**Kick-off: air-driven chemical pump for wet benches**

Builders of wafer and display wet benches need a pump to circulate hydrofluoric, sulphuric and hydrochloric acid, ammonia solution and pure water. Metal or rubber in the liquid spoils their product. We plan 200 pumps a year. This is a premium product: purity and uptime come before cost.

**Performance**
- 40 L/min with open delivery, at no more than 120 double strokes a minute, the limit of the customers' air valves.
- Delivery against 0.2 MPa from a 0.3 MPa air supply.
- Draws from a tank 1 m below the pump, with liquid up to 90 °C.
- Liquid from 10 to 100 °C, room up to 50 °C, continuous running.
- Pressure casing with a factor of three against yielding at 0.3 MPa.

**Purity and safety**
- No metal or rubber in contact with the liquid.
- Acid fume surrounds the pump, so no bare metal outside.
- Liquid that escapes into the air side must raise an alarm before it can reach the air line.

**Fit**
- Within 400 mm long, 280 mm wide and 280 mm high, without the tubes.
- Under 20 kg, for one person to lift in.
- Liquid lines are PFA tube, 25.4 mm outside and 22.2 mm inside. Air lines end in R3/8 male fittings. The bench floor takes four M8 bolts.
- The customer supplies regulator, air valve and controller. The controller wants a 24 V signal near each end of the stroke, and senses leaks as conduction between two leads with 4 mm push-on sockets.

**Service**
- Wearing pieces may be changed once a year, on a workbench with hand tools.

**Our shop**
We machine fluoropolymers and light metals in small batches. There is tooling money for one small mould and no more. Assembly is by hand in our clean room.

**Design reasoning**

**What 40 L/min asks of the stroke**

At 120 double strokes a minute, a pump that delivers on both strokes must move 40,000 / 240 = 167 mL each time. Bellows do this with no sliding seal in the liquid. A single one would need 333 mL. At a 16 mm stroke that is a mean diameter of 163 mm instead of 123 mm. The same layout round it would grow by 40 mm, to 285 mm wide, and the flow would stop during every filling stroke. I choose two bellows, back to back on one head.

Each bellows is 142 mm outside and 104 mm inside. The mean diameter of 123 mm gives 11,900 mm², so 16 mm of stroke moves 190 mL. There are 10 mm each way to the backstops. The switches trip at 6.5 mm, and the shuttle runs on to about 8 mm while the air valve shifts.

**Coupling the bellows without a wetted seal**

One bellows must pull the other open. A central rod through the head would be short and simple, but it would slide through a seal in the acid. Four 9.9 mm stainless rods on a 160 mm circle run outside the bellows, in air, where rubber is allowed.

The worst rod load comes when the pump runs dry and the far plate rests on its backstop: 0.3 MPa × 11,900 mm² / 4 = 0.9 kN. At the tapped rod end, about 41 mm² bears, which adds 22 MPa to about 97 MPa from the screw's preload, against about 205 MPa yield.

The head is PTFE and grows far more than the steel plates that hold the rods. I size for 100 °C: 80 mm × 80 K × 0.00011 = 0.7 mm at the rod circle. Fixed bushes would bind. Each bush therefore floats in a radial slot, 1.1 mm inward and 0.3 mm outward, over a face O-ring.

**Folds between bending and pressure**

Seven folds with 2.1 mm walls share the travel. At the backstop each closes 10 / 7 = 1.4 mm of its 2 mm outer gap. Thicker walls would hold more pressure, but bending stress rises with thickness. At 8 mm of travel I estimate a peak of about 8 MPa.

The flange has a tongue that presses into a groove in the head, PTFE on PTFE, so no O-ring meets liquid.

**Keeping a PTFE joint tight**

Air on the 188 mm seal rebate pushes the casing apart with 8.3 kN. Four tie rods clamp it with 13 kN. At that load a plain 12 mm rod stretches only about 0.04 mm, and PTFE creep would soon use that up. Three pairs of disc springs at each rod end are pressed 1.05 mm, so 0.5 mm of creep still leaves about 10 kN.

Clamping the flange alone would put the whole load on its narrow tongue. Instead the stainless base half rings act as straps, with the toe on the flange and the heel on the head. The intermediate ring presses between them. From the contact radii, the toe takes (86.8 − 75.8) / (86.8 − 62.7) = 0.46 of it, which puts between 4 and 5 MPa on the tongue. The intermediate rings stand 0.4 mm clear of the head, so no clamp load bypasses the straps.

**Valves that lie on their side**

The bellows lie horizontally to stay under 280 mm high, so gravity can't close a ball valve. Each of the four poppets is a 45° cone with guide ribs and a light PTFE spring. The preload is about 0.65 N; over a 20 mm bore that is 2 kPa to open. At 5 mm lift the ring gap passes about 200 mm². The discharge valves sit above the suction valves, so gas leaves first.

**Liquid ports**

The tube is spread over a PFA sleeve and squeezed by a union nut. The fitting body has a taper thread for strength, and its plain nose is 0.3 mm tight in a bored socket, which seals ahead of the thread.

**Air side, signals and leaks**

The end cylinders are aluminium 6061-T6 with a baked fluororesin coat, with 10 mm barrel walls. The intermediate rings and feet are PP.

Fume must not reach the steel at the ends. In a shallow recess the heads of the foot screws would stand bare, so each lies 4 mm deep under a pressed PP cap. A nut cap that rests on its nut stays 1.5 mm off the end plate, and each tie rod has 0.25 mm of clearance all round in its hole. A 2.5 mm O-ring under each nut cap and a 2 mm one round each rod end close both ways. The cap's O-ring lies in a 0.5 mm recess, which leaves it 2 mm: it is pressed 0.5 mm when new, about 0.9 mm when heat raises the clamp load to 18 kN, and still 0.25 mm after 0.5 mm of creep shared by both ends.

An M12 inductive switch is sunk 0.5 mm into the inner face of each end wall. Its 4 mm range gives the trip point: 10 − 6.5 + 0.5 = 4 mm.

Two stainless electrodes stand at the bottom of each air chamber in insulating PP nipples. A pool 4.5 mm deep touches both, far below the central air port.

**How the shop makes it**

At 200 a year nearly everything is cut from stock.
- **Head:** turned on both faces from a sintered PTFE billet, then milled and threaded. Every groove opens to a face.
- **Bellows:** turned with grooving blades. The outer grooves are 16.5 mm deep and 2 mm wide, with round roots.
- **Cases, poppets, bushes, sleeves, fitting bodies, nipples, electrodes, covers and caps:** turned, with ribs, slots and outside hexagons milled and the nipples' hexagon sockets broached.
- **Valve springs:** turned tubes with three helical slots.
- **Intermediate rings:** turned from thick tube.
- **End cylinders:** milled and turned from billet, then coated.
- **Half rings and actuation plates:** laser-cut and machined, so they start as flat sheet and plate.
- **Rods:** turned bar; the coupling rods are ground.
- **Feet:** milled from plate, with open slots for the M8 bolts.
- **Union nut:** the one mould goes here, because its 40 fine ribs and eight lugs would be slow to mill. It has draft and an unscrewing core.

We buy the O-rings, slipper rings, disc springs, fasteners and switches.

**Building from the middle outwards**

1. Lay the sealed bushes in the head, then fit poppets, springs and valve cases. Slide the coupling rods through.
2. Dress each bellows with its half rings, intermediate ring and actuation plate. Press it onto the head and screw it to the rods.
3. Set and lock the switches in the cylinders while their faces can still be measured.
4. Add cylinders and tie rods, slip an O-ring over each rod end, add the disc springs, and tighten crosswise.
5. Fit nipples, feet, caps, covers and liquid fittings, with an O-ring under each nut cap. Coil the cables last.

Service runs the same way backwards.

**Check against the brief**

- **40 L/min at 120 double strokes:** to be tested. Swept volume is 46 L/min at 16 mm of stroke. It falls to 40 L/min at 14 mm, so the pump relies on at least 0.5 mm of overrun past each switch.
- **0.2 MPa delivery:** to be tested. Two bellows at an estimated 32 N/mm take 512 N at 8 mm, which leaves 0.257 MPa before valve and friction losses.
- **1 m suction:** to be tested. The lift takes 10 kPa with water and the valve about 2 kPa more. Water at 90 °C boils at 70 kPa, so hot suction has little in reserve.
- **10 to 100 °C, continuous:** missed for a dry pump; for a full one to be tested, as is a year of bellows life. If the pump runs dry onto a backstop, the folds bear the full 0.3 MPa, about 9 MPa in the wall, on top of the bending from travel. Together these can pass the yield of PTFE, above all when hot. Thin walls keep the folds flexible, but a split one would blow air through the acid line and spatter hot acid at the bath. Before release the bellows must be reworked to bear 0.3 MPa at full travel and 100 °C, within the brief's length, weight and delivery pressure, and then run dry on test.
- **Casing factor of three:** met for the tie rods. At 0.9 MPa the M10 threads see 25 kN / 4 / 58 mm² = 108 MPa, against about 205 MPa yield. It isn't shown for the end cylinders. Their end walls bend with up to 1.24 × 0.9 MPa × (90 / 14.5)² = 43 MPa, about double at the air port. 6061-T6 yields at about 240 MPa, but a hot bake can soften it below that stress, so we must choose a coat whose bake keeps the temper. The PP rings carry about 1.6 MPa across their rod holes at rated pressure, and 4.5 MPa where they press on the straps, or 6.2 MPa at the hot 18 kN; their hot strength, and the PTFE head's, are to be tested. The joints themselves would part at about 0.47 MPa when new and 0.36 MPa after creep, so the tie nuts need checking after the first hot runs.
- **No metal or rubber in the liquid:** met; it touches only PTFE and PFA.
- **No bare metal outside:** missed. The foot screws and tie rod ends are closed in, but the electrode pins stand in open nipples, fume can enter round the sensor cables, and the twist ties' steel wire is bare at its cut ends. Before release PP caps must cover the nipples, all lead and cable exits must be sealed, and all-plastic ties must hold the cables. For the leads we need the sizes of the customers' wires and sockets; for the cables, a gland in each cover and a route that leaves it straight. The model still has the bellows as they were before any rework, and it lacks these nipple caps, exit seals and plastic ties.
- **Leak alarm:** to be tested. Acid conducts well, but pure water may not, so we must ask the customers how little conduction their controllers sense.
- **Size:** met, at 338 × 245 × 253 mm. The cable loops bulge a little past the feet, still within 400 mm.
- **Under 20 kg:** met, at 17.8 kg.
- **24 V stroke signals:** to be tested. The trip point uses the switch's full 4 mm range, so a switch with less reach trips later. How warm the switches get in a 50 °C room must be checked against their rating.
- **Tube and bolt interfaces:** met in size; the fittings are made for 25.4 × 22.2 mm tube, and four 10 mm slots take the M8 bolts. The tube joint's hot tightness is to be tested.
- **Air interface:** to be tested. The ports are tapped parallel, G3/8, so the taper R3/8 fittings need tape and a leak test.
- **Yearly service with hand tools:** met for the tools; the pump comes apart from its ends with hexagon keys, spanners, pliers and a flat bar for the valve cases. Whether valves and rod seals last a year, 63 million double strokes, is to be tested.
- **One mould:** met.
- **Cost:** not costed.

design.py (build123d, millimetres) builds the pieces and their assembly, and ends with product, the parts list, where each made piece names the folder of its shop programs. Its other words: bodies: what moves as one, the first standing still; joins: how the copies of a body hold; joints: a tree, each at 0 in the pose drawn; holds_by: the pair that keeps a setting, or hand, or load; flexible: thin and springy; stops: copies that meet at the end of a range; springs: their two ends; order: each copy with the way it comes from, and how far; show: about six seconds of the product at work; in_place: wound, tied or threaded where it sits; yearly: how many are made in a year; spec: the ratings, loads, sizes and flows of such a product; harnesses: wires and cables with their ends, holds and runs, cut to length. Part 1 of 2:

FILE: design.py
"""Air-driven double-bellows PTFE pump, 40 L/min. Each round piece is built along its own z; on the pump, z runs outward from the middle and y is up."""
from math import cos, radians, sin, tan

from build123d import *


# Threads: major diameter, pitch
R34, G38 = (26.44, 1.814), (16.66, 1.337)  # pipe threads: taper R3/4 in Rp3/4 of ISO 7-1, and G3/8 of ISO 228
M5, M8, M10 = (5, 0.8), (8, 1.25), (10, 1.5)
SENSOR_THREAD, CASE_THREAD, UNION_THREAD = (12, 1), (36, 1.5), (36, 2)
EDGE, LEAD, POINT = 0.5, 1.2, 140  # edge break, thread lead-in, drill point angle

# The stack, measured from its middle
AXIS_H, BARREL_D, DIAGONAL = 106, 200, 45
HEAD_END, RING_END, PLATE_IN, PLATE_OUT = 35, 75, 120, 135
PLATE_W, PLATE_R, PLATE_EDGE = 202, 8, 0.8
CHAMBER_D, SPIGOT_D, SPIGOT_L, RING_BORE = 180, 179.7, 4, 145
CHAMBER_END, DISH_D, DISH_L = 119, 50, 1.5  # the dish lets air behind the plate at its backstop
CASING_CORD, REBATE_D, REBATE_L = 3, 188, 2.5
TAKE_UP = 0.4  # the rings stand clear of the head, so that all the clamp goes through the base half rings
RING_START = HEAD_END + TAKE_UP

# Tie rods and their caps
TIE_CIRCLE, TIE_D, TIE_HOLE = 220, 12, 12.5
TIE_SHOULDER, TIE_RUN_OUT, TIE_END = 129.5, 135, 156
WELL_D, WELL_L, WASHER_T, TIE_NUT_H = 24.5, 7, 2.5, 8.4
# At 6.5 N m the disc springs clamp with 13 kN against 8 kN of air: 18 kN when hot, and 10 kN after 0.5 of creep
SPRING_D, SPRING_BORE, SPRING_T, SPRING_PAIRS = 23, 10.2, 1.25, 3
SPRING_CONE_FREE, SPRING_CONE = 0.65, 0.3
CAP_D, CAP_L, CAP_NOSE, CAP_TIP_D, CAP_GAP = 28, 28, 7, 18, 1.5
CAP_BORE, CAP_TAPPED, CAP_DRILLED = 24, 22, 24.5
TIE_SEAL_D, CAP_SEAL_D, CAP_SEAL_L, CAP_CORD = 15.4, 30, 0.5, 2.5  # O-rings keep fume from the nuts and disc springs
STACK_FREE, STACK_FITTED = (SPRING_PAIRS * (2 * SPRING_T + rise) for rise in (SPRING_CONE_FREE, SPRING_CONE))
WELL_Z = PLATE_OUT - WELL_L
TIE_NUT_Z = WELL_Z + WASHER_T + STACK_FITTED
CAP_SEAT = TIE_NUT_Z + TIE_NUT_H - PLATE_OUT - CAP_GAP

# Feet and leak ports
FOOT_H, FOOT_W, FOOT_WALL, FOOT_BASE, FOOT_CAP_HOLE = 49, 34, 10, 6, 30
SLOT_X, SLOT_W, SLOT_Z, FOOT_R, FOOT_EDGE = 50, 10, 22, 1.5, 1
FOOT_SCREWS = [(side * 40, -73) for side in (-1, 1)]
LEAK_X, LEAK_Y = 11, -80
LEAK_PORTS = [(side * LEAK_X, LEAK_Y) for side in (-1, 1)]
FOOT_RECESS_D, FOOT_RECESS_L = 23, 4
SCREW_CAP_L, SCREW_CAP_BORE, SCREW_CAP_ROOM, SCREW_CAP_PRESS = 6, 20, 3.5, 0.15
FOOT_SCREW_L, FOOT_SCREW_HOLE, FOOT_TAPPED, FOOT_DRILLED, NIPPLE_HOLE = 16, 9, 11, 13, 18
NIPPLE_L, NIPPLE_THREAD = 24.5, 10
NIPPLE_ROOT, NIPPLE_BORE, NIPPLE_DRILLED, NIPPLE_SEAL_D = 15.5, 8.2, 22, 18
NIPPLE_KEY, NIPPLE_KEY_L, GLAND_D, GLAND_L, GLAND_CORD = 8, 6, 8.4, 2.1, 1.5
GLAND_LEAD, GLAND_ANGLE, GLAND_R = 1.2, 20, 0.3  # lead-in of ISO 3601-2 for the electrode's O-ring
ELECTRODE_D, ELECTRODE_PRESS, BUTTON_D, BUTTON_L, PIN_D, PIN_L = 6, 0.1, 11, 1.5, 4, 9
SHOULDER_D, SHOULDER_L, FOOT_POCKET_W, FOOT_POCKET_L = 21, 3, 22, 3.3
GLAND_Z, GLAND_FLARE = GLAND_LEAD - NIPPLE_ROOT, 2 * GLAND_LEAD * tan(radians(GLAND_ANGLE))
GLAND_MOUTH, SHANK_D = GLAND_D + GLAND_FLARE, ELECTRODE_D + ELECTRODE_PRESS

# Stroke sensors
SENSOR_Y, COVER_D, COVER_L = 47, 23.5, 31
SENSOR_FACE, SENSOR_L, SENSOR_NUT_H = CHAMBER_END + 0.5, 38, 4  # set by depth gauge and locked before the cylinder is fitted
COVER_BORE, COVER_RECESS, COVER_TAPPED = 20, 5, 25

# Liquid fittings for 25.4 x 22.2 PFA tube, measured from their spot faces
OUTLET_FACE, INLET_FACE, SPOT_D = 95, 92, 54
HEX_FROM, HEX_TO, HEX_AF, HEX_D = 12, 19, 36, 40
UNION_FROM, UNION_L, UNION_D, UNION_BORE = 23, 29, 42, 25.8
UNION_AF, UNION_FLATS_L, LUGS, LUG_D, SERRATIONS, SERRATION_D = 40, 8, 8, 2.4, 48, 1.2
UNION_THREAD_L, UNION_ROOM_D, UNION_ROOF, DRAFT = 19, 34, 4.5, 0.5
UNION_LAND, UNION_CONE_D, UNION_LIP_D = 3.2, 29, 31
PASSAGE_D, PORT_DEPTH, PORT_TAPPED, PORT_CORE, PORT_CORE_L, NOSE_D = 19, 25, 16, 24.5, 19, 23
PIPE_FROM, PIPE_GAUGE, PIPE_TO, PIPE_TAPER = -14, -4.5, 2, 1 / 16
FITTING_END, SOCKET_D, SOCKET_L = 35, 27, 5
COLLAR_D, COLLAR_GAP, COLLAR_L, TUBE_SEAT_D, TUBE_SEAT_END = 32, 0.5, 2, 25.5, 5
BULGE_D, BULGE_Z, SLEEVE_TIP_D, SLEEVE_MOUTH, FLARE = 27, 6, 21.5, 0.7, 30
NOSE_PRESS, SLEEVE_PRESS = 0.3, 0.15  # interferences
UNION_RELIEF = HEX_TO + 1.5 * UNION_THREAD[1]
PIPE_SMALL_D, PIPE_NECK_D = (R34[0] + (z - PIPE_GAUGE) * PIPE_TAPER for z in (PIPE_FROM, PIPE_TO))
TAIL_D = PASSAGE_D + 2 * EDGE
TAIL_L = SOCKET_L + (SOCKET_D - TAIL_D) / 2
SLEEVE_L = BULGE_Z + (BULGE_D - SLEEVE_TIP_D) / 2 / tan(radians(FLARE))

# Check valves, measured from the floor of their bores
SUCTION_Y = -16
DISCHARGE_Y, VALVE_FLOOR, GALLERY_D, SEAT, LIFT = 28, 15, 20, 1, 5
CASE_BORE, CASE_ROOM, CASE_L, CASE_NOSE_D, CASE_NOSE_L = 30, 40, 48, 34, 5
CASE_TAPPED, CASE_RUN_OUT, KEY_W, KEY_L = 17, 24, 6, 3
CONE_TIP, CONE_D, CONE_BACK, RIB_D, RIB_BORE, RIB_W, SPRING_Z = -3, 23.5, 5, 29.6, 18, 5, 12
COIL_D, COIL_BORE, COIL_T, COIL_GAP, COIL_END = 24, 16, 1.6, 1.85, 1.5
COIL_STARTS, COIL_TURNS = 3, 3  # 0.13 N/mm, 0.65 N on the seat
POCKET_D, POCKET_L = 24.5, 3
SEAT_D = GALLERY_D + 2 * SEAT
CONE_TIP_D, CONE_Z = SEAT_D + 2 * CONE_TIP, (CONE_D - SEAT_D) / 2
RIB_Z, RIB_END = CONE_BACK + (RIB_D - CONE_D) / 2, CASE_ROOM - LIFT
COIL_FITTED = CASE_ROOM + POCKET_L - SPRING_Z
COIL_LEAD = COIL_STARTS * (COIL_T + COIL_GAP)
COIL_FREE = COIL_TURNS * COIL_LEAD + COIL_GAP + 2 * COIL_END

# Bellows and the shuttle that couples them, at mid-stroke
BAR = 3  # rated pressure of air and liquid side; with that air the pump delivers against 2.4 bar
TRAVEL, TURN_BACK = 10, 8  # each way; the sensor switches at 6.5, and the shuttle runs on while the valve shifts: 190 mL a stroke
BELLOWS_D, BELLOWS_BORE, FOLDS, FOLD_WALL, CREST = 142, 104, 7, 2.1, 2.5  # in work the folds bear 0.7 bar, air less liquid
OUTER_GAP, INNER_GAP, INNER_R = 2, 2.9, 0.7  # outer roots are fully round
FLANGE_D, FLANGE_Z, BASE_Z, NECK_D, CROWN_D, CROWN_L, PLAY = 136, 18, 24, 112, 130, 7, 0.2
TONGUE_BORE, TONGUE_D, TONGUE_Z, FLANGE_PRESS = 120, 128, 15, 0.2  # the tongue is tight on both flanks and bears on its tip with 4.5 MPa
HALF_RING_T, HALF_RING_BORE, SPLIT, BASE_RING_D = 5, 115, 0.5, 179
LAND_D, HEEL_D, RELIEF = 158, 168, 0.6
DISC_D, DISC_T, DISC_RIM, DISC_HUB, DISC_RECESS = 176, 11, 4, 140, 132
CUSHION_D, CUSHION_CORD, CUSHION_L = 125, 2.5, 2  # an O-ring keeps the crown against the tip half rings
ROD_CIRCLE, ROD_D, ROD_HOLE, ROD_TIP_D, ROD_LEAD = 160, 9.9, 12, 9.1, 1.5
ROD_TAPPED, ROD_DRILLED, CLAMP_HOLE, CLAMP_WASHER_T = 12, 15, 5.5, 1.2  # the M5 screws take 4 N m
# At 100 C the head grows 0.7 outward past the rods: each bush floats in a radial slot, 1 inward and 0.2 outward
FLOAT_CIRCLE, FLOAT, HEAD_ROD_HOLE = 159.2, 1.2, 11.5
BUSH_D, BUSH_BORE, BUSH_FLOOR, BUSH_NOSE_D, BUSH_GLAND, CORD, GROOVE_W = 18, 10, -6, 13, 1.65, 2, 2.65
ROD_GROOVE_D, ROD_GROOVE_Z, SLIPPER_D, SLIPPER_W, SCARF = 14.2, 19, 10.7, 2.5, 0.1
BOSS_D, BOSS_LEAD = BELLOWS_BORE + FLANGE_PRESS, 3.5  # the lead-in keeps the first fold open to the liquid
BASE_TOP = BASE_Z + HALF_RING_T
DISC_Z = CHAMBER_END - TRAVEL - DISC_T
TIP_Z = DISC_Z - HALF_RING_T
FOLD_W = 2 * FOLD_WALL + INNER_GAP
FOLD_PITCH = FOLD_W + OUTER_GAP
FOLD_ZS = [(BASE_TOP + TIP_Z - FOLD_W) / 2 + (k - (FOLDS - 1) / 2) * FOLD_PITCH for k in range(FOLDS)]
NECKS = [(BASE_Z, FOLD_ZS[0]), (FOLD_ZS[-1] + FOLD_W, DISC_Z)]

# Sensor cables, each in a hank round the outlet
CABLE_D, LAY, TURNS, DRAPE, TWIST_D = 4, 4.2, 8, 0.7, 1.6  # the turns lie in two even layers
HANKS = [((4, 12), 33, -18, -1), ((-15, 5), 41, -116, 1)]  # centre, inner radius, bearing of the tie, sense


def on_circle(d, count, start):
    return [(d / 2 * cos(radians(start + 360 * k / count)), d / 2 * sin(radians(start + 360 * k / count))) for k in range(count)]


TIES, RODS, CLAMPS = on_circle(TIE_CIRCLE, 4, DIAGONAL), on_circle(ROD_CIRCLE, 4, DIAGONAL), on_circle(ROD_CIRCLE, 6, 30)
VALVES, SENSORS = [(0, SUCTION_Y), (0, DISCHARGE_Y)], [(0, SENSOR_Y)]
OUTLET = Plane((0, OUTLET_FACE, 0), x_dir=(1, 0, 0), z_dir=(0, 1, 0)).location
INLET = Plane((INLET_FACE, SUCTION_Y, 0), x_dir=(0, 1, 0), z_dir=(1, 0, 0)).location
OUTLET_DRILLED, INLET_DRILLED = OUTLET_FACE - DISCHARGE_Y + 2, INLET_FACE + 2
FLIPS = [Rot(0, 0, 0), Rot(0, 180, 0)]
UP, CUT = (Align.CENTER, Align.CENTER, Align.MIN), Mode.SUBTRACT


def disc(d, z0, z1, mode=Mode.ADD):
    with Locations((0, 0, z0)):
        Cylinder(d / 2, z1 - z0, align=UP, mode=mode)


def cone(d0, d1, z0, z1, mode=Mode.ADD):
    with Locations((0, 0, z0)):
        Cone(d0 / 2, d1 / 2, z1 - z0, align=UP, mode=mode)


def point(d):
    return d / 2 / tan(radians(POINT / 2))


def drilled(d, top, depth):
    """A blind hole down from top, with the drill's point."""
    disc(d, top - depth, top, CUT)
    cone(0, d, top - depth - point(d), top - depth, CUT)


def core(thread):
    """The tap drill of a metric thread."""
    return round(thread[0] - thread[1], 1)


def root(thread):
    """The diameter of a thread's relief and of the start of its chamfer."""
    return thread[0] - 1.4 * thread[1]


def rims(part, d, *heights):
    """The circular edges of diameter d at these heights."""
    circles = part.edges().filter_by(GeomType.CIRCLE)
    return [e for e in circles if abs(2 * e.radius - d) < 0.01 and any(abs(e.arc_center.Z - z) < 0.01 for z in heights)]


def make_pump_head():
    """Inlet and outlet each branch to a valve bore in both faces."""
    with BuildPart() as head:
        disc(BARREL_D, -HEAD_END, HEAD_END)
        chamfer(rims(head, BARREL_D, -HEAD_END, HEAD_END), EDGE)
        with Locations(*FLIPS):
            disc(REBATE_D, RING_START - REBATE_L, HEAD_END, CUT)
            disc(CHAMBER_D, BASE_Z, HEAD_END, CUT)
            disc(HEEL_D, BASE_Z - RELIEF, BASE_Z, CUT)
            disc(FLANGE_D, FLANGE_Z, BASE_Z, CUT)
            disc(TONGUE_D, TONGUE_Z, FLANGE_Z, CUT)
            disc(TONGUE_BORE, TONGUE_Z, FLANGE_Z)
            disc(BOSS_D, FLANGE_Z, HEAD_END - BOSS_LEAD)
            cone(BOSS_D, BOSS_D - 2 * BOSS_LEAD, HEAD_END - BOSS_LEAD, HEAD_END)
            with Locations(*VALVES):
                disc(core(CASE_THREAD), VALVE_FLOOR, HEAD_END, CUT)
                disc(CASE_THREAD[0], HEAD_END - CASE_TAPPED, HEAD_END, CUT)
                disc(GALLERY_D, 0, VALVE_FLOOR, CUT)
            with Locations((0, SUCTION_Y)):
                cone(GALLERY_D, SEAT_D, VALVE_FLOOR - SEAT, VALVE_FLOOR, CUT)
            with Locations((0, DISCHARGE_Y)):
                disc(POCKET_D, VALVE_FLOOR - POCKET_L, VALVE_FLOOR, CUT)
        with BuildSketch(Plane.XY.offset(BUSH_FLOOR)):
            with PolarLocations(FLOAT_CIRCLE / 2, len(RODS), DIAGONAL):
                SlotCenterToCenter(FLOAT, BUSH_D)
        extrude(amount=BASE_Z - BUSH_FLOOR, mode=CUT)
        with PolarLocations(FLOAT_CIRCLE / 2, len(RODS), DIAGONAL):
            Hole(HEAD_ROD_HOLE / 2)
        for port, depth in (OUTLET, OUTLET_DRILLED), (INLET, INLET_DRILLED):
            with Locations(port):
                disc(SPOT_D, 0, BARREL_D / 2, CUT)
                disc(R34[0], -PORT_TAPPED, 0, CUT)
                disc(PORT_CORE, -PORT_CORE_L, 0, CUT)
                disc(NOSE_D, -PORT_DEPTH, 0, CUT)
                drilled(PASSAGE_D, 0, depth)
    return head.part


def make_intermediate_ring():
    """The land on its inner spigot presses the base half rings onto the bellows' flange."""
    with BuildPart() as ring:
        disc(BARREL_D, RING_START, RING_END)
        disc(SPIGOT_D, BASE_TOP + RELIEF, RING_END + SPIGOT_L)
        disc(LAND_D, BASE_TOP, BASE_TOP + RELIEF)
        chamfer(rims(ring, BARREL_D, RING_START, RING_END) + rims(ring, SPIGOT_D, BASE_TOP + RELIEF, RING_END + SPIGOT_L), EDGE)
        disc(RING_BORE, BASE_TOP, RING_END + SPIGOT_L, CUT)
        with Locations(*RODS):
            Hole(ROD_HOLE / 2)
    return ring.part


def make_end_cylinder():
    with BuildPart() as cup:
        with BuildSketch(Plane.XY.offset(PLATE_IN)):
            RectangleRounded(PLATE_W, PLATE_W, PLATE_R)
        extrude(amount=PLATE_OUT - PLATE_IN)
        chamfer(cup.edges().filter_by(Plane.XY), PLATE_EDGE)
        disc(BARREL_D, RING_END, PLATE_IN)
        chamfer(rims(cup, BARREL_D, RING_END), EDGE)
        disc(CHAMBER_D, RING_END, CHAMBER_END, CUT)
        disc(DISH_D, CHAMBER_END, CHAMBER_END + DISH_L, CUT)
        disc(REBATE_D, RING_END, RING_END + REBATE_L, CUT)
        with Locations(*TIES):
            Hole(TIE_HOLE / 2)
            disc(WELL_D, WELL_Z, PLATE_OUT, CUT)
            disc(TIE_SEAL_D, WELL_Z - GROOVE_W, WELL_Z, CUT)
            disc(CAP_SEAL_D, PLATE_OUT - CAP_SEAL_L, PLATE_OUT, CUT)
        Hole(G38[0] / 2)
        with Locations(*[(x, y, PLATE_OUT) for x, y in LEAK_PORTS]):
            CounterBoreHole(G38[0] / 2, NIPPLE_SEAL_D / 2, GROOVE_W)
        chamfer(rims(cup, NIPPLE_SEAL_D, PLATE_OUT) + rims(cup, TIE_SEAL_D, WELL_Z), EDGE)
        with Locations(*SENSORS):
            Hole(SENSOR_THREAD[0] / 2)
        with Locations(*FOOT_SCREWS):
            drilled(core(M8), PLATE_OUT, FOOT_DRILLED)
            disc(M8[0], PLATE_OUT - FOOT_TAPPED, PLATE_OUT, CUT)
    return cup.part


def make_bellows():
    """Tongued flange, folds and closed crown in one piece; half rings lie in the necks at both ends."""
    depth, low = (BELLOWS_D - BELLOWS_BORE) / 2, (Align.MIN, Align.MIN)
    tongue, face, top = (TONGUE_D + FLANGE_PRESS, TONGUE_BORE - FLANGE_PRESS), FLANGE_Z + PLAY, DISC_Z + CROWN_L
    with BuildPart() as bellows:
        with BuildSketch(Plane.XZ):
            with Locations((BELLOWS_BORE / 2, BASE_Z)):
                Rectangle(depth, DISC_Z - BASE_Z, align=low)
            for z0, z1 in NECKS:
                with Locations((NECK_D / 2, z0)):
                    RectangleRounded(depth, z1 - z0, OUTER_GAP / 2, align=low, mode=CUT)
            with Locations(*[(BELLOWS_BORE / 2 + CREST, z + FOLD_W) for z in FOLD_ZS[:-1]]):
                SlotOverall(depth, OUTER_GAP, align=low, mode=CUT)
            with Locations(*[(BELLOWS_BORE / 2 - CREST, z + FOLD_WALL) for z in FOLD_ZS]):
                RectangleRounded(depth, INNER_GAP, INNER_R, align=low, mode=CUT)
        revolve(axis=Axis.Z)
        disc(FLANGE_D - PLAY, face, BASE_Z)
        disc(BELLOWS_BORE, face, BASE_Z, CUT)
        disc(tongue[0], TONGUE_Z, face)
        disc(tongue[1], TONGUE_Z, face, CUT)
        disc(BELLOWS_BORE, TIP_Z, DISC_Z)
        disc(CROWN_D, DISC_Z, top - CUSHION_L)
        disc(CUSHION_D, DISC_Z, top)
        chamfer(rims(bellows, FLANGE_D - PLAY, face) + [edge for d in tongue for edge in rims(bellows, d, TONGUE_Z)], EDGE)
    return bellows.part


def half_ring(d, rod_hole, tapped=()):
    with BuildPart() as half:
        with BuildSketch():
            Circle(d / 2)
            Circle(HALF_RING_BORE / 2, mode=CUT)
            with Locations((0, SPLIT / 2)):
                Rectangle(d, d, align=(Align.CENTER, Align.MAX), mode=CUT)
            with Locations(*RODS[:2]):
                Circle(rod_hole / 2, mode=CUT)
        extrude(amount=HALF_RING_T)
        for place in tapped:
            with Locations(place):
                Hole(M5[0] / 2)
    return half.part


def make_base_half_ring():
    """A clamp strap: its heel stands on the head, and its toe puts 45% of the tie load on the flange however that creeps."""
    return half_ring(BASE_RING_D, ROD_HOLE)


def make_tip_half_ring():
    return half_ring(DISC_D, CLAMP_HOLE, CLAMPS[:3])


def make_actuation_plate():
    """Takes the bellows' crown; its hub is the sensor's target and the backstop."""
    with BuildPart() as plate:
        disc(DISC_D, 0, DISC_RIM)
        disc(DISC_HUB, DISC_RIM, DISC_T)
        disc(DISC_RECESS, 0, CROWN_L, CUT)
        chamfer(rims(plate, DISC_HUB, DISC_T) + rims(plate, DISC_RECESS, 0), EDGE)
        with Locations(*RODS, *CLAMPS):
            Hole(CLAMP_HOLE / 2)
    return plate.part


def make_coupling_rod():
    """Tapped at both ends, with a lead-in for the rod seal."""
    with BuildPart() as rod:
        disc(ROD_D, 0, TIP_Z - ROD_LEAD)
        cone(ROD_D, ROD_TIP_D, TIP_Z - ROD_LEAD, TIP_Z)
        drilled(core(M5), TIP_Z, ROD_DRILLED)
        disc(M5[0], TIP_Z - ROD_TAPPED, TIP_Z, CUT)
        mirror(about=Plane.XY)
    return rod.part


def make_tie_rod():
    """Its shoulders keep it centred between the two spring stacks."""
    with BuildPart() as rod:
        disc(TIE_D, 0, TIE_SHOULDER)
        disc(M10[0], TIE_SHOULDER, TIE_END)
        chamfer(rims(rod, TIE_D, TIE_SHOULDER), EDGE)
        chamfer(rims(rod, M10[0], TIE_END), (M10[0] - root(M10)) / 2)
        mirror(about=Plane.XY)
    return rod.part


def make_seal_bush():
    """The O-ring round its nose seals on the slot's floor, and holds it up against the base half ring."""
    with BuildPart() as bush:
        disc(BUSH_D - PLAY, BUSH_FLOOR + BUSH_GLAND, BASE_Z)
        disc(BUSH_NOSE_D, BUSH_FLOOR + TAKE_UP, BASE_Z)
        chamfer(rims(bush, BUSH_D - PLAY, BASE_Z), EDGE)
        with Locations((0, 0, ROD_GROOVE_Z)):
            Cylinder(ROD_GROOVE_D / 2, GROOVE_W, mode=CUT)
        Hole(BUSH_BORE / 2)
    return bush.part


def valve_case(seated):
    """A cup with a key slot; its bottom is a valve seat or a spring pocket."""
    with BuildPart() as case:
        disc(CASE_NOSE_D, 0, CASE_NOSE_L)
        cone(CASE_NOSE_D, CASE_THREAD[0], CASE_NOSE_L, CASE_NOSE_L + LEAD)
        disc(CASE_THREAD[0], CASE_NOSE_L + LEAD, CASE_L)
        chamfer(rims(case, CASE_THREAD[0], CASE_L), EDGE)
        disc(CASE_BORE, 0, CASE_ROOM, CUT)
        Hole(GALLERY_D / 2)
        if seated:
            chamfer(rims(case, GALLERY_D, CASE_ROOM), SEAT)
        else:
            disc(POCKET_D, CASE_ROOM, CASE_ROOM + POCKET_L, CUT)
        with Locations((0, 0, CASE_L - KEY_L)):
            Box(2 * CASE_BORE, KEY_W, KEY_L, align=UP, mode=CUT)
    return case.part


def make_suction_case():
    return valve_case(seated=False)


def make_discharge_case():
    return valve_case(seated=True)


def make_poppet():
    with BuildPart() as poppet:
        cone(CONE_D, RIB_D, CONE_BACK, RIB_Z)
        disc(RIB_D, RIB_Z, RIB_END)
        disc(RIB_BORE, CONE_BACK, SPRING_Z, CUT)
        disc(POCKET_D, SPRING_Z, RIB_END, CUT)
        with GridLocations(RIB_W + RIB_D, RIB_W + RIB_D, 2, 2):
            Box(RIB_D, RIB_D, RIB_END, align=UP, mode=CUT)
        disc(CONE_D, CONE_Z, CONE_BACK)
        cone(CONE_TIP_D, CONE_D, CONE_TIP, CONE_Z)
    return poppet.part


def make_valve_spring():
    """Three flat strands between closed end rings, so that it pushes squarely; at its free length, 5 more than its room."""
    with BuildPart() as groove:
        with BuildLine():
            Helix(COIL_LEAD, COIL_LEAD, COIL_D / 2)
        with BuildSketch(Plane.XZ):
            with Locations(((COIL_D + COIL_BORE) / 4, 0)):
                Rectangle(COIL_D - COIL_BORE, COIL_GAP)
        sweep(is_frenet=True)
    with BuildPart() as spring:
        disc(COIL_D, 0, COIL_FREE)
        Hole(COIL_BORE / 2)
        for turn in range(COIL_TURNS):
            with Locations((0, 0, COIL_END + COIL_GAP / 2 + turn * COIL_LEAD)), PolarLocations(0, COIL_STARTS):
                add(groove.part, mode=CUT)
    return spring.part


def make_nut_cap():
    with BuildPart() as cap:
        disc(CAP_D, 0, CAP_L - CAP_NOSE)
        cone(CAP_D, CAP_TIP_D, CAP_L - CAP_NOSE, CAP_L)
        disc(CAP_BORE, 0, CAP_SEAT, CUT)
        disc(M10[0], 0, CAP_TAPPED, CUT)
        with Locations(Rot(180, 0, 0)):
            drilled(core(M10), 0, CAP_DRILLED)
    return cap.part


def make_foot():
    with BuildPart() as foot:
        with Locations((0, -AXIS_H)):
            Box(PLATE_W, FOOT_H, FOOT_WALL, align=(Align.CENTER, Align.MIN, Align.MIN))
            Box(PLATE_W, FOOT_BASE, FOOT_W, align=(Align.CENTER, Align.MIN, Align.MIN))
        brow = foot.edges().group_by(Axis.Y)[-1].sort_by(Axis.Z)[-1]
        chamfer([brow, *foot.edges().filter_by(Axis.Y).group_by(Axis.Z)[-1]], FOOT_EDGE)
        with BuildSketch():
            with Locations((0, FOOT_H / 2 - AXIS_H)):
                RectangleRounded(PLATE_W, FOOT_H, FOOT_R)
        extrude(amount=FOOT_W, mode=Mode.INTERSECT)
        for d, places in (FOOT_CAP_HOLE, TIES[2:]), (FOOT_SCREW_HOLE, FOOT_SCREWS), (NIPPLE_HOLE, LEAK_PORTS):
            with Locations(*places):
                Hole(d / 2)
        with Locations(*FOOT_SCREWS):
            disc(FOOT_RECESS_D, FOOT_WALL - FOOT_RECESS_L, FOOT_WALL, CUT)
        with BuildSketch():  # pocket for the nipples' shoulders
            with Locations((0, LEAK_Y)):
                SlotCenterToCenter(2 * LEAK_X, FOOT_POCKET_W)
        extrude(amount=FOOT_POCKET_L, mode=CUT)
        with BuildSketch(Plane.XZ.offset(AXIS_H)):  # open slots for M8 bolts
            with Locations((-SLOT_X, FOOT_W), (SLOT_X, FOOT_W)):
                SlotCenterToCenter(2 * (FOOT_W - SLOT_Z), SLOT_W, rotation=90)
        extrude(amount=-FOOT_BASE, mode=CUT)
    return foot.part


def make_screw_cap():
    """Pressed into the foot over a screw's head; it stands 2 proud, so that pliers can pull it."""
    with BuildPart() as cap:
        disc(FOOT_RECESS_D + SCREW_CAP_PRESS, 0, SCREW_CAP_L)
        chamfer(rims(cap, FOOT_RECESS_D + SCREW_CAP_PRESS, 0, SCREW_CAP_L), EDGE)
        disc(SCREW_CAP_BORE, 0, SCREW_CAP_ROOM, CUT)
    return cap.part


def make_leak_nipple():
    """Insulates a leak electrode. A hex key drives it, an O-ring seals in its thread relief, and the foot traps its shoulder."""
    with BuildPart() as nipple:
        disc(SHOULDER_D, 0, SHOULDER_L)
        disc(root(G38), -GROOVE_W, 0)
        disc(G38[0], -NIPPLE_ROOT, -GROOVE_W)
        disc(G38[0], SHOULDER_L, NIPPLE_L)
        chamfer(rims(nipple, G38[0], -NIPPLE_ROOT, NIPPLE_L), LEAD)
        disc(NIPPLE_BORE, NIPPLE_L - NIPPLE_DRILLED, NIPPLE_L, CUT)
        cone(GLAND_MOUTH, GLAND_D, -NIPPLE_ROOT, GLAND_Z, CUT)
        disc(GLAND_D, GLAND_Z, GLAND_Z + GLAND_L, CUT)
        fillet(rims(nipple, GLAND_MOUTH, -NIPPLE_ROOT) + rims(nipple, GLAND_D, GLAND_Z), GLAND_R)
        Hole(ELECTRODE_D / 2)
        with BuildSketch(Plane.XY.offset(NIPPLE_L)):
            RegularPolygon(NIPPLE_KEY / 2, 6, major_radius=False)
        extrude(amount=-NIPPLE_KEY_L, mode=CUT)
    return nipple.part


def make_leak_electrode():
    """Leaked liquid bridges the two buttons at the bottom of an air chamber; the controller's leads plug onto the 4 mm pins."""
    shoulder = NIPPLE_L - NIPPLE_DRILLED
    with BuildPart() as electrode:
        disc(BUTTON_D, -NIPPLE_ROOT - BUTTON_L, -NIPPLE_ROOT)
        disc(SHANK_D, -NIPPLE_ROOT, shoulder - GLAND_LEAD)
        cone(SHANK_D, SHANK_D - GLAND_FLARE, shoulder - GLAND_LEAD, shoulder)
        disc(PIN_D, shoulder, shoulder + PIN_L)
        chamfer(rims(electrode, PIN_D, shoulder + PIN_L), EDGE)
    return electrode.part


def make_sensor_cover():
    with BuildPart() as cover:
        disc(COVER_D, 0, COVER_L)
        chamfer(rims(cover, COVER_D, COVER_L), LEAD)
        disc(COVER_BORE, 0, COVER_RECESS, CUT)
        disc(SENSOR_THREAD[0], 0, COVER_TAPPED, CUT)
        Hole(core(SENSOR_THREAD) / 2)  # smooth where the cable leaves
    return cover.part


def make_fitting_body():
    """Its nose seals radially in the head's socket; the taper thread, on PTFE tape, wedges it fast and seals a second time."""
    floor = FITTING_END - SOCKET_L
    with BuildPart() as body:
        with BuildSketch(Plane.XY.offset(HEX_FROM)):
            RegularPolygon(HEX_AF / 2, 6, major_radius=False)
            Circle(HEX_D / 2, mode=Mode.INTERSECT)
        extrude(amount=HEX_TO - HEX_FROM)
        disc(NOSE_D + NOSE_PRESS, -PORT_DEPTH, PIPE_FROM - LEAD)
        cone(NOSE_D + NOSE_PRESS, PIPE_SMALL_D, PIPE_FROM - LEAD, PIPE_FROM)
        cone(PIPE_SMALL_D, PIPE_NECK_D, PIPE_FROM, PIPE_TO)
        disc(PIPE_NECK_D, PIPE_TO, HEX_FROM)
        disc(root(UNION_THREAD), HEX_TO, UNION_RELIEF)
        disc(UNION_THREAD[0], UNION_RELIEF, FITTING_END)
        chamfer(rims(body, UNION_THREAD[0], FITTING_END), LEAD)
        chamfer(rims(body, NOSE_D + NOSE_PRESS, -PORT_DEPTH), EDGE)
        with Locations((0, 0, FITTING_END)):
            CounterBoreHole(PASSAGE_D / 2, SOCKET_D / 2, SOCKET_L)
        cone(PASSAGE_D, SOCKET_D, floor - (SOCKET_D - PASSAGE_D) / 2, floor, CUT)
    return body.part


def make_fitting_sleeve():
    """Its tip enters the tube and spreads it over the bulge; the union nut drives its tail into the body's cone."""
    with BuildPart() as sleeve:
        disc(SOCKET_D + SLEEVE_PRESS, -TAIL_L, COLLAR_GAP)
        chamfer(rims(sleeve, SOCKET_D + SLEEVE_PRESS, -TAIL_L), (SOCKET_D + SLEEVE_PRESS - TAIL_D) / 2)
        disc(COLLAR_D, COLLAR_GAP, COLLAR_L)
        disc(TUBE_SEAT_D, COLLAR_L, TUBE_SEAT_END)
        disc(BULGE_D, TUBE_SEAT_END, BULGE_Z)
        cone(BULGE_D, SLEEVE_TIP_D, BULGE_Z, SLEEVE_L)
        Hole(PASSAGE_D / 2)
        chamfer(rims(sleeve, PASSAGE_D, SLEEVE_L), SLEEVE_MOUTH)
    return sleeve.part


def make_union_nut():
    """When it stops on the body's hexagon, its cone has squeezed the tube's wall by 14% on the sleeve's taper."""
    def drafted(d, z0, z1, mode=Mode.ADD):
        cone(d, d - 2 * (z1 - z0) * tan(radians(DRAFT)), z0, z1, mode)

    grip, roof, land = UNION_L - UNION_FLATS_L, UNION_L - UNION_ROOF, UNION_L - UNION_LAND
    lip = land - (UNION_CONE_D - UNION_BORE) / 2 / tan(radians(FLARE))
    with BuildPart() as nut:
        disc(UNION_D + 1, 0, grip)
        with BuildSketch(Plane.XY.offset(grip)):
            RegularPolygon(UNION_AF / 2, LUGS, major_radius=False)
        extrude(amount=UNION_FLATS_L, taper=DRAFT)
        drafted(UNION_D, 0, UNION_L, Mode.INTERSECT)
        chamfer(nut.edges().group_by(Axis.Z)[-1], EDGE)
        with PolarLocations(UNION_D / 2 - 0.2, SERRATIONS):
            drafted(SERRATION_D, 0, grip)
        with PolarLocations(UNION_D / 2 - 0.3, LUGS):
            drafted(LUG_D, 0, UNION_L - EDGE)
        disc(UNION_THREAD[0], 0, UNION_THREAD_L, CUT)
        drafted(UNION_ROOM_D, UNION_THREAD_L, roof, CUT)
        fillet(nut.edges().filter_by_position(Axis.Z, roof - 0.01, roof + 0.01), EDGE)
        cone(UNION_LIP_D, UNION_LIP_D + 2 * EDGE, lip, roof)
        cone(UNION_CONE_D, UNION_BORE, lip, land, CUT)
        drafted(UNION_BORE, land, UNION_L, CUT)
    return nut.part


# Bought parts
def make_o_ring(bore, cord):
    with BuildPart() as ring:
        Torus((bore + cord) / 2, cord / 2)
    return ring.part


def make_washer(bore, d, thickness):
    with BuildPart() as washer:
        disc(d, 0, thickness)
        Hole(bore / 2)
    return washer.part


def make_disc_springs():
    """Nested pairs, face to face, as fitted; the lowest rim lies on the washer."""
    pair, land = 2 * SPRING_T, 0.4
    radii = [SPRING_BORE / 2, SPRING_BORE / 2 + land, SPRING_D / 2 - land, SPRING_D / 2]
    with BuildPart() as stack:
        with BuildSketch(Plane.XZ):
            for k in range(SPRING_PAIRS):
                under = [(r, k * (pair + SPRING_CONE) + SPRING_CONE * (i // 2 == k % 2)) for i, r in enumerate(radii)]
                Polygon(*under, *[(r, z + pair) for r, z in under[::-1]], align=None)
        revolve(axis=Axis.Z)
    return stack.part


def make_rod_slipper():
    """A scarf-cut band that the O-ring presses on the rod, so that no rubber slides."""
    with BuildPart() as slipper:
        Cylinder(SLIPPER_D / 2, SLIPPER_W)
        Hole(ROD_D / 2)
        with Locations((ROD_D / 2, 0)):
            Box(CORD, SCARF, 2 * SLIPPER_W, rotation=(45, 0, 0), mode=CUT)
    return slipper.part


def make_nut(d, flats, height):
    with BuildPart() as nut:
        with BuildSketch():
            RegularPolygon(flats / 2, 6, major_radius=False)
            Circle(d / 2, mode=CUT)
        extrude(amount=height)
    return nut.part


def make_screw(d, length, head_d, head_h, key, socket):
    with BuildPart() as screw:
        disc(d, -length, 0)
        disc(head_d, 0, head_h)
        chamfer(rims(screw, head_d, head_h), 0.4)
        with BuildSketch(Plane.XY.offset(head_h)):
            RegularPolygon(key / 2, 6, major_radius=False)
        extrude(amount=-socket, mode=CUT)
    return screw.part


def make_sensor():
    with BuildPart() as sensor:
        disc(SENSOR_THREAD[0], 0, SENSOR_L)
    return sensor.part


def make_twist_tie(tail, droop):
    """A loop round the hank, with its ends twisted into a tail."""
    long, high = LAY * TURNS / 2 + CABLE_D + TWIST_D, LAY + CABLE_D + TWIST_D
    with BuildPart() as tie:
        with BuildSketch():
            RectangleRounded(long + TWIST_D, high + TWIST_D, 2 + TWIST_D)
            RectangleRounded(long - TWIST_D, high - TWIST_D, 2, mode=CUT)
        extrude(amount=TWIST_D, both=True)
        start = Plane((long / 2 - 0.5, high / 2 - 2, 0), z_dir=(cos(radians(droop)), -sin(radians(droop)), 0))
        with BuildSketch(start, mode=Mode.PRIVATE) as strands:
            SlotOverall(2.2 * TWIST_D, TWIST_D)
        add(Solid.extrude_linear_with_rotation(strands.sketch.face(), start.origin, start.z_dir * tail, 20 * tail))
    return tie.part


# Places: right end first, then left
MIDDLE = Pos(0, 0, AXIS_H) * Plane.YZ.location
ENDS = [MIDDLE, Rot(0, 0, 180) * MIDDLE]
PORTS = [MIDDLE * OUTLET, MIDDLE * INLET]
SUCTIONS = [end * Pos(0, SUCTION_Y, VALVE_FLOOR) for end in ENDS]
DISCHARGES = [end * Pos(0, DISCHARGE_Y, VALVE_FLOOR) for end in ENDS]
SEATS = SUCTIONS + [case * Pos(0, 0, CASE_ROOM) * Rot(0, 180, 0) for case in DISCHARGES]
HALVES = [end * Rot(0, 0, turn) for end in ENDS for turn in (0, 180)]


def both_ends(places, z):
    return [end * Pos(x, y, z) for end in ENDS for x, y in places]


def hank(side, turn):
    """A point of a coiled cable, so many turns past its tie; the left hank lies on the right one."""
    (x, y), inner, bearing, sense = HANKS[side]
    spread = 1.25 - 0.25 * cos(radians(360 * turn))
    r, a = inner + LAY * spread * abs(turn - TURNS / 2), radians(bearing + sense * 360 * turn)
    x, y = x + r * cos(a), y + r * sin(a)
    layer = sense * max(-1, min(1, 4 * (turn - TURNS / 2)))
    over = LAY * (1.5 + layer / 2 + 2 * side)
    return Vector(x, y, AXIS_H + ((BARREL_D / 2 + over) ** 2 - DRAPE * y * y) ** 0.5)


def tie_place(side):
    inner, outer = hank(side, TURNS / 2), (hank(side, 0) + hank(side, TURNS)) / 2
    return Plane((inner + outer) / 2, x_dir=outer - inner, z_dir=(outer - inner).cross(Vector(0, 0, 1))).location


if __name__ == "__main__":
    def copies(piece, places):
        return [place * piece for place in places]

    casing_seals = [end * Pos(0, 0, z) for end in ENDS for z in (RING_START - REBATE_L / 2, RING_END + REBATE_L / 2)]
    rods = [MIDDLE * Pos(x, y) for x, y in RODS]
    assembly = Compound(children=[
        MIDDLE * make_pump_head(),  # Pump head-1
        *copies(make_intermediate_ring(), ENDS),  # Intermediate ring
        *copies(make_end_cylinder(), ENDS),  # End cylinder
        *copies(make_o_ring(CHAMBER_D, CASING_CORD), casing_seals),  # Casing O-ring
        *copies(make_tie_rod(), [MIDDLE * Pos(x, y) for x, y in TIES]),  # Tie rod
        *copies(make_o_ring(TIE_D, CORD), both_ends(TIES, WELL_Z - GROOVE_W / 2)),  # Tie O-ring
        *copies(make_washer(13, 24, WASHER_T), both_ends(TIES, WELL_Z)),  # Tie washer
        *copies(make_disc_springs(), both_ends(TIES, WELL_Z + WASHER_T)),  # Spring washer
        *copies(make_nut(M10[0], 16, TIE_NUT_H), both_ends(TIES, TIE_NUT_Z)),  # Tie nut
        *copies(make_o_ring(CAP_BORE, CAP_CORD), both_ends(TIES, PLATE_OUT + (CAP_GAP - CAP_SEAL_L) / 2)),  # Cap O-ring
        *copies(make_nut_cap(), both_ends(TIES, PLATE_OUT + CAP_GAP)),  # Nut cap
        *copies(make_foot(), both_ends([(0, 0)], PLATE_OUT)),  # Foot
        *copies(make_screw(M8[0], FOOT_SCREW_L, 19, 3, 5, 3.5), both_ends(FOOT_SCREWS, PLATE_OUT + FOOT_WALL - FOOT_RECESS_L)),  # Foot screw
        *copies(make_screw_cap(), both_ends(FOOT_SCREWS, PLATE_OUT + FOOT_WALL - FOOT_RECESS_L)),  # Screw cap
        *copies(make_leak_nipple(), both_ends(LEAK_PORTS, PLATE_OUT)),  # Leak nipple
        *copies(make_o_ring(15, CORD), both_ends(LEAK_PORTS, PLATE_OUT - GROOVE_W / 2)),  # Nipple O-ring
        *copies(make_leak_electrode(), both_ends(LEAK_PORTS, PLATE_OUT)),  # Leak electrode
        *copies(make_o_ring(ELECTRODE_D, GLAND_CORD), both_ends(LEAK_PORTS, PLATE_OUT + GLAND_Z + GLAND_L / 2)),  # Electrode O-ring
        *copies(make_sensor(), both_ends(SENSORS, SENSOR_FACE)),  # Proximity sensor
        *copies(make_nut(SENSOR_THREAD[0], 17, SENSOR_NUT_H), both_ends(SENSORS, PLATE_OUT)),  # Sensor nut
        *copies(make_sensor_cover(), both_ends(SENSORS, PLATE_OUT)),  # Sensor cover
        *copies(make_fitting_body(), PORTS),  # Fitting body
        *copies(make_fitting_sleeve(), [port * Pos(0, 0, FITTING_END) for port in PORTS]),  # Fitting sleeve
        *copies(make_union_nut(), [port * Pos(0, 0, UNION_FROM) for port in PORTS]),  # Union nut
        *copies(make_suction_case(), SUCTIONS),  # Suction case
        *copies(make_discharge_case(), DISCHARGES),  # Discharge case
        *copies(make_poppet(), SEATS),  # Poppet
        *copies(make_valve_spring(), [seat * Pos(0, 0, SPRING_Z) for seat in SEATS]),  # Valve spring
        *copies(make_bellows(), ENDS),  # Bellows
        *copies(make_o_ring(CUSHION_D, CUSHION_CORD), both_ends([(0, 0)], DISC_Z + CROWN_L - CUSHION_L / 2)),  # Cushion O-ring
        *copies(make_base_half_ring(), [half * Pos(0, 0, BASE_Z) for half in HALVES]),  # Base half ring
        *copies(make_tip_half_ring(), [half * Pos(0, 0, TIP_Z) for half in HALVES]),  # Tip half ring
        *copies(make_actuation_plate(), both_ends([(0, 0)], DISC_Z)),  # Actuation plate
        *copies(make_washer(5.1, 9.2, CLAMP_WASHER_T), both_ends(CLAMPS, DISC_Z + DISC_RIM)),  # Clamp washer
        *copies(make_screw(M5[0], 12, 8.5, 5, 4, 2.75), both_ends(CLAMPS, DISC_Z + DISC_RIM + CLAMP_WASHER_T)),  # Clamp screw
        *copies(make_coupling_rod(), rods),  # Coupling rod
        *copies(make_washer(5.1, 9.2, CLAMP_WASHER_T), both_ends(RODS, DISC_Z + DISC_RIM)),  # Coupling washer
        *copies(make_screw(M5[0], 20, 8.5, 5, 4, 2.75), both_ends(RODS, DISC_Z + DISC_RIM + CLAMP_WASHER_T)),  # Coupling screw
        *copies(make_seal_bush(), rods),  # Seal bush
        *copies(make_o_ring(BUSH_NOSE_D, CORD), [rod * Pos(0, 0, BUSH_FLOOR + BUSH_GLAND / 2) for rod in rods]),  # Bush O-ring
        *copies(make_o_ring(10.5, CORD), [rod * Pos(0, 0, ROD_GROOVE_Z) for rod in rods]),  # Rod O-ring
        *copies(make_rod_slipper(), [rod * Pos(0, 0, ROD_GROOVE_Z) for rod in rods]),  # Rod slipper
        tie_place(0) * make_twist_tie(24, 15),  # Blue twist tie-1
        tie_place(1) * make_twist_tie(14, -100),  # White twist tie-1
    ])


def at(place, z, y=0):
    """A point of a placed piece, in the pump's frame."""
    return [round(v, 3) for v in (place * Pos(0, y, z)).position]


def way(place):
    return [round(v, 3) for v in place.z_axis.direction]


def named(piece, count, end=1):
    """The copies of a piece at the first or second end."""
    return [f"{piece}-{(end - 1) * count + k + 1}" for k in range(count)]


def put(piece, count, end, travel, come_from=None):
    return {"put": named(piece, count, end), "from": come_from or way(ENDS[end - 1]), "travel": travel}


def bush_steps(k):
    steps = [put(piece, 1, k, 15, [side, 0, 0]) for piece, side in (("Rod O-ring", 1), ("Rod slipper", 1), ("Bush O-ring", -1))]
    return [{"group": f"bush {k}", "steps": [{"put": [f"Seal bush-{k}"]}, *steps]}, {"put": [f"@bush {k}"], "from": [1, 0, 0], "travel": 70}]


def valve_steps(end):
    out = way(ENDS[end - 1])
    return [put("Poppet", 1, end, 30), put("Valve spring", 1, end, 30), put("Suction case", 1, end, 50),
            put("Valve spring", 1, end + 2, 60, out), put("Poppet", 1, end + 2, 60, out), put("Discharge case", 1, end, 60)]


def bellows_steps(end):
    def halves(piece):
        return [put(piece, 1, 2 * end - 1, 80, [0, 0, 1]), put(piece, 1, 2 * end, 80, [0, 0, -1])]

    out = way(ENDS[end - 1])
    steps = [{"put": [f"Bellows-{end}"]}, *halves("Base half ring"), put("Intermediate ring", 1, end, 90),
             *halves("Tip half ring"), put("Cushion O-ring", 1, end, 20), put("Actuation plate", 1, end, 20),
             put("Clamp washer", 6, end, 15), put("Clamp screw", 6, end, 25)]
    return [put("Casing O-ring", 1, 2 * end - 1, 90, out), {"group": f"bellows {end}", "steps": steps},
            {"put": [f"@bellows {end}"], "from": out, "travel": 100}, put("Coupling washer", 4, end, 15), put("Coupling screw", 4, end, 25)]


def cylinder_steps(end):
    out = way(ENDS[end - 1])
    steps = [{"put": [f"End cylinder-{end}"]}, put("Proximity sensor", 1, end, 50), put("Sensor nut", 1, end, 50)]
    return [put("Casing O-ring", 1, 2 * end, 50, out), {"group": f"cylinder {end}", "steps": steps}, {"put": [f"@cylinder {end}"], "from": out, "travel": 50}]


def nut_steps(end):
    return [put(piece, 4, end, 30) for piece in ("Tie O-ring", "Tie washer", "Spring washer", "Tie nut")]


def nipple_steps(k):
    out = way(ENDS[(k - 1) // 2])
    steps = [put(piece, 1, k, 40, [-v for v in out]) for piece in ("Nipple O-ring", "Electrode O-ring", "Leak electrode")]
    return [{"group": f"nipple {k}", "steps": [{"put": [f"Leak nipple-{k}"]}, *steps]}, {"put": [f"@nipple {k}"], "from": out, "travel": 50}]


def outside_steps(end):
    pieces = {"Foot": 1, "Foot screw": 2, "Screw cap": 2, "Cap O-ring": 4, "Nut cap": 4, "Sensor cover": 1}
    fitting = [put(piece, 1, end, 40, way(PORTS[end - 1])) for piece in ("Fitting body", "Fitting sleeve", "Union nut")]
    return [put(piece, count, end, 50) for piece, count in pieces.items()] + fitting


def made(name, material, finish, **more):
    return {name: {"folder": name.lower().replace(" ", "_"), "material": material, "finish": finish, **more}}


def spring_washer(size, grams):
    return {"bought": f"spring washer DIN 127 B{size}", "material": "stainless spring steel 301", "finish": "stainless steel", "grams": grams}


def threaded(size, male, z0, z1, places=(Pos(),)):
    return [{"male": male, "d": size[0], "pitch": size[1], "from": at(place, z0), "to": at(place, z1)} for place in places]


def valves(*lifted):
    return {name: LIFT * (name in lifted) for name in VALVE_NAMES}


def harness(side, lengths, route, rest, heading):
    """A sensor's cable: over the end plate, round its hank, and out to three stripped cores."""
    def rounded(points):
        return [[round(v, 1) for v in p] for p in points]

    start, half = at(ENDS[side], SENSOR_FACE + SENSOR_L, SENSOR_Y), 12 * TURNS
    *coil, tail = rounded(hank(side, k / 24) for k in range(24 * TURNS + rest))
    tangents = [Vector(way(ENDS[side])), (hank(side, 0.01) - hank(side, 0)).normalized()]
    spline = Spline(Vector(start), *route, hank(side, 0), tangents=tangents, tangent_scalars=(1.35, 1))
    lead = rounded(spline.positions([k / 24 for k in range(1, 24)]))
    along, tip = list(Vector(heading).normalized()), list(Vector(tail) + Vector(heading))
    cores = [("+24V", "brown"), ("0V", "blue"), (f"END{side + 1}", "black")]
    return {"name": f"Sensor cable {side + 1}",
            "ends": {"sensor": {"on": f"Proximity sensor-{side + 1}", "by": "lead", "at": start, "out": way(ENDS[side])},
                     "jacket": {"by": "strip", "at": tail, "along": along},
                     "controller": {"by": "open", "at": tip, "out": [-v for v in along], "row": [0, 1, 0], "pitch": 2.5}},
            "holds": {"tie": {"by": TWIST_TIES[side], "after": TWIST_TIES[side], "at": coil[half], "along": list(Vector(coil[half + 1]) - Vector(coil[half - 1]))}},
            "runs": [{"via": ["sensor", lengths[0], *lead, *coil[:half - 1], "tie", lengths[1], *coil[half + 2:], "jacket"], "dressed": True},
                     ["jacket", 33, "controller"]],  # coiled by hand last of all, and kept in shape by one tie round all its turns
            "cables": [{"kind": "3x0.25 grey PVC cable", "d": CABLE_D, "from": "sensor", "to": "jacket",
                        "cores": [[net, str(pin), str(pin), colour, 0.02] for pin, (net, colour) in enumerate(cores, 1)]}],
            "wires": [[net, f"jacket.{pin}", f"controller.{pin}", f"0.25 mm2 {colour}", 0.02] for pin, (net, colour) in enumerate(cores, 1)]}


TWIST_TIES = ["Blue twist tie-1", "White twist tie-1"]
VALVE_NAMES = ["right suction", "left suction", "right discharge", "left discharge"]
VALVE_SEATS = ["Pump head-1", "Pump head-1", "Discharge case-1", "Discharge case-2"]
VALVE_STOPS = ["Suction case-1", "Suction case-2", "Pump head-1", "Pump head-1"]
WHITE, MILKY, PFA_WHITE, STEEL = "#f4f4f2 plastic", "#c3c8ce plastic", "#dbe0e4 plastic", "stainless steel 304"

product = {
    "name": "PTFE air-driven double-bellows pump",
    "yearly": 200,
    "pieces": {
        **made("Pump head", "PTFE", WHITE, threads=threaded(R34, False, 0, -PORT_TAPPED, [OUTLET, INLET])
               + threaded(CASE_THREAD, False, HEAD_END, HEAD_END - CASE_TAPPED, [flip * Pos(x, y) for flip in FLIPS for x, y in VALVES])),
        **made("Intermediate ring", "PP", MILKY),
        **made("End cylinder", "aluminium 6061-T6", "#38322e paint",  # its paint is a baked fluororesin coat
               threads=threaded(G38, False, PLATE_OUT, CHAMBER_END + DISH_L) + threaded(SENSOR_THREAD, False, PLATE_OUT, CHAMBER_END, [Pos(0, SENSOR_Y)])
               + threaded(G38, False, PLATE_OUT - GROOVE_W, CHAMBER_END, [Pos(x, y) for x, y in LEAK_PORTS])),
        **made("Tie rod", STEEL, "#1d1a1d paint", threads=threaded(M10, True, TIE_END, TIE_RUN_OUT, FLIPS)),  # fluororesin too
        **made("Nut cap", "PP", WHITE, threads=threaded(M10, False, CAP_SEAT, CAP_TAPPED)),
        **made("Foot", "PP", MILKY),
        **made("Screw cap", "PP", MILKY),
        **made("Leak nipple", "PP", MILKY, threads=threaded(G38, True, -NIPPLE_ROOT, -GROOVE_W) + threaded(G38, True, NIPPLE_L, NIPPLE_L - NIPPLE_THREAD)),
        **made("Leak electrode", "stainless steel 316", "stainless steel"),
        **made("Sensor cover", "PP", WHITE, threads=threaded(SENSOR_THREAD, False, COVER_RECESS, COVER_TAPPED)),
        **made("Fitting body", "PFA", PFA_WHITE, threads=threaded(R34, True, PIPE_FROM, PIPE_TO) + threaded(UNION_THREAD, True, FITTING_END, UNION_RELIEF)),
        **made("Fitting sleeve", "PFA", PFA_WHITE),
        **made("Union nut", "PFA", PFA_WHITE, threads=threaded(UNION_THREAD, False, 0, UNION_THREAD_L)),  # slack until a tube is fitted
        **made("Suction case", "PTFE", WHITE, threads=threaded(CASE_THREAD, True, CASE_NOSE_L, CASE_RUN_OUT)),
        **made("Discharge case", "PTFE", WHITE, threads=threaded(CASE_THREAD, True, CASE_NOSE_L, CASE_RUN_OUT)),
        **made("Poppet", "PTFE", WHITE),
        **made("Valve spring", "PTFE", WHITE, flexible=True),
        **made("Bellows", "PTFE", WHITE),
        **made("Base half ring", STEEL, "stainless steel"),
        **made("Tip half ring", STEEL, "stainless steel"),
        **made("Actuation plate", STEEL, "stainless steel"),
        **made("Coupling rod", STEEL, "stainless steel"),
        **made("Seal bush", "PTFE", WHITE),  # a filled bearing grade
        "Casing O-ring": {"bought": "ORING 180x3", "material": "rubber FKM"},
        "Tie O-ring": {"bought": "ORING 12x2", "material": "rubber FKM"},
        "Cap O-ring": {"bought": "ORING 24x2.5", "material": "rubber FKM"},
        "Cushion O-ring": {"bought": "ORING 125x2.5", "material": "rubber FKM"},
        "Bush O-ring": {"bought": "ORING 13x2", "material": "rubber FKM"},
        "Rod O-ring": {"bought": "ORING 10.5x2", "material": "rubber FKM"},
        "Rod slipper": {"bought": "filled PTFE slipper ring for a 10 mm rod, 0.4 x 2.5, scarf-cut", "material": "PTFE", "finish": "black plastic", "grams": 0.1, "flexible": True},
        "Electrode O-ring": {"bought": "ORING 6x1.5", "material": "rubber FKM"},
        "Nipple O-ring": {"bought": "ORING 15x2", "material": "rubber FKM"},
        "Tie washer": {"bought": "ISO7089 M12", "material": STEEL},
        "Spring washer": {"bought": f"stack of {2 * SPRING_PAIRS} disc springs DIN 2093 {SPRING_D} x {SPRING_BORE} x {SPRING_T} in pairs, {STACK_FREE:g} free",
                          "material": "stainless spring steel 301", "finish": "stainless steel", "grams": 20},
        "Tie nut": {"bought": "ISO4032 M10", "material": STEEL},
        "Clamp washer": spring_washer(5, 0.4),
        "Clamp screw": {"bought": "ISO4762 M5x12", "material": STEEL},
        "Coupling washer": spring_washer(5, 0.4),
        "Coupling screw": {"bought": "ISO4762 M5x20", "material": STEEL},
        "Foot screw": {"bought": "wafer-head hex socket screw M8x16, black, with locking patch", "material": STEEL, "finish": "blackened steel", "grams": 11,
                       "threads": threaded(M8, True, 0, -FOOT_SCREW_L)},
        "Proximity sensor": {"bought": "inductive proximity sensor M12x1, flush, pressure-tight, 4 mm on all metals, PNP 24 V 0.3 W, with cable", "material": STEEL,
                             "finish": "stainless steel", "grams": 20, "threads": threaded(SENSOR_THREAD, True, 0, SENSOR_L)},
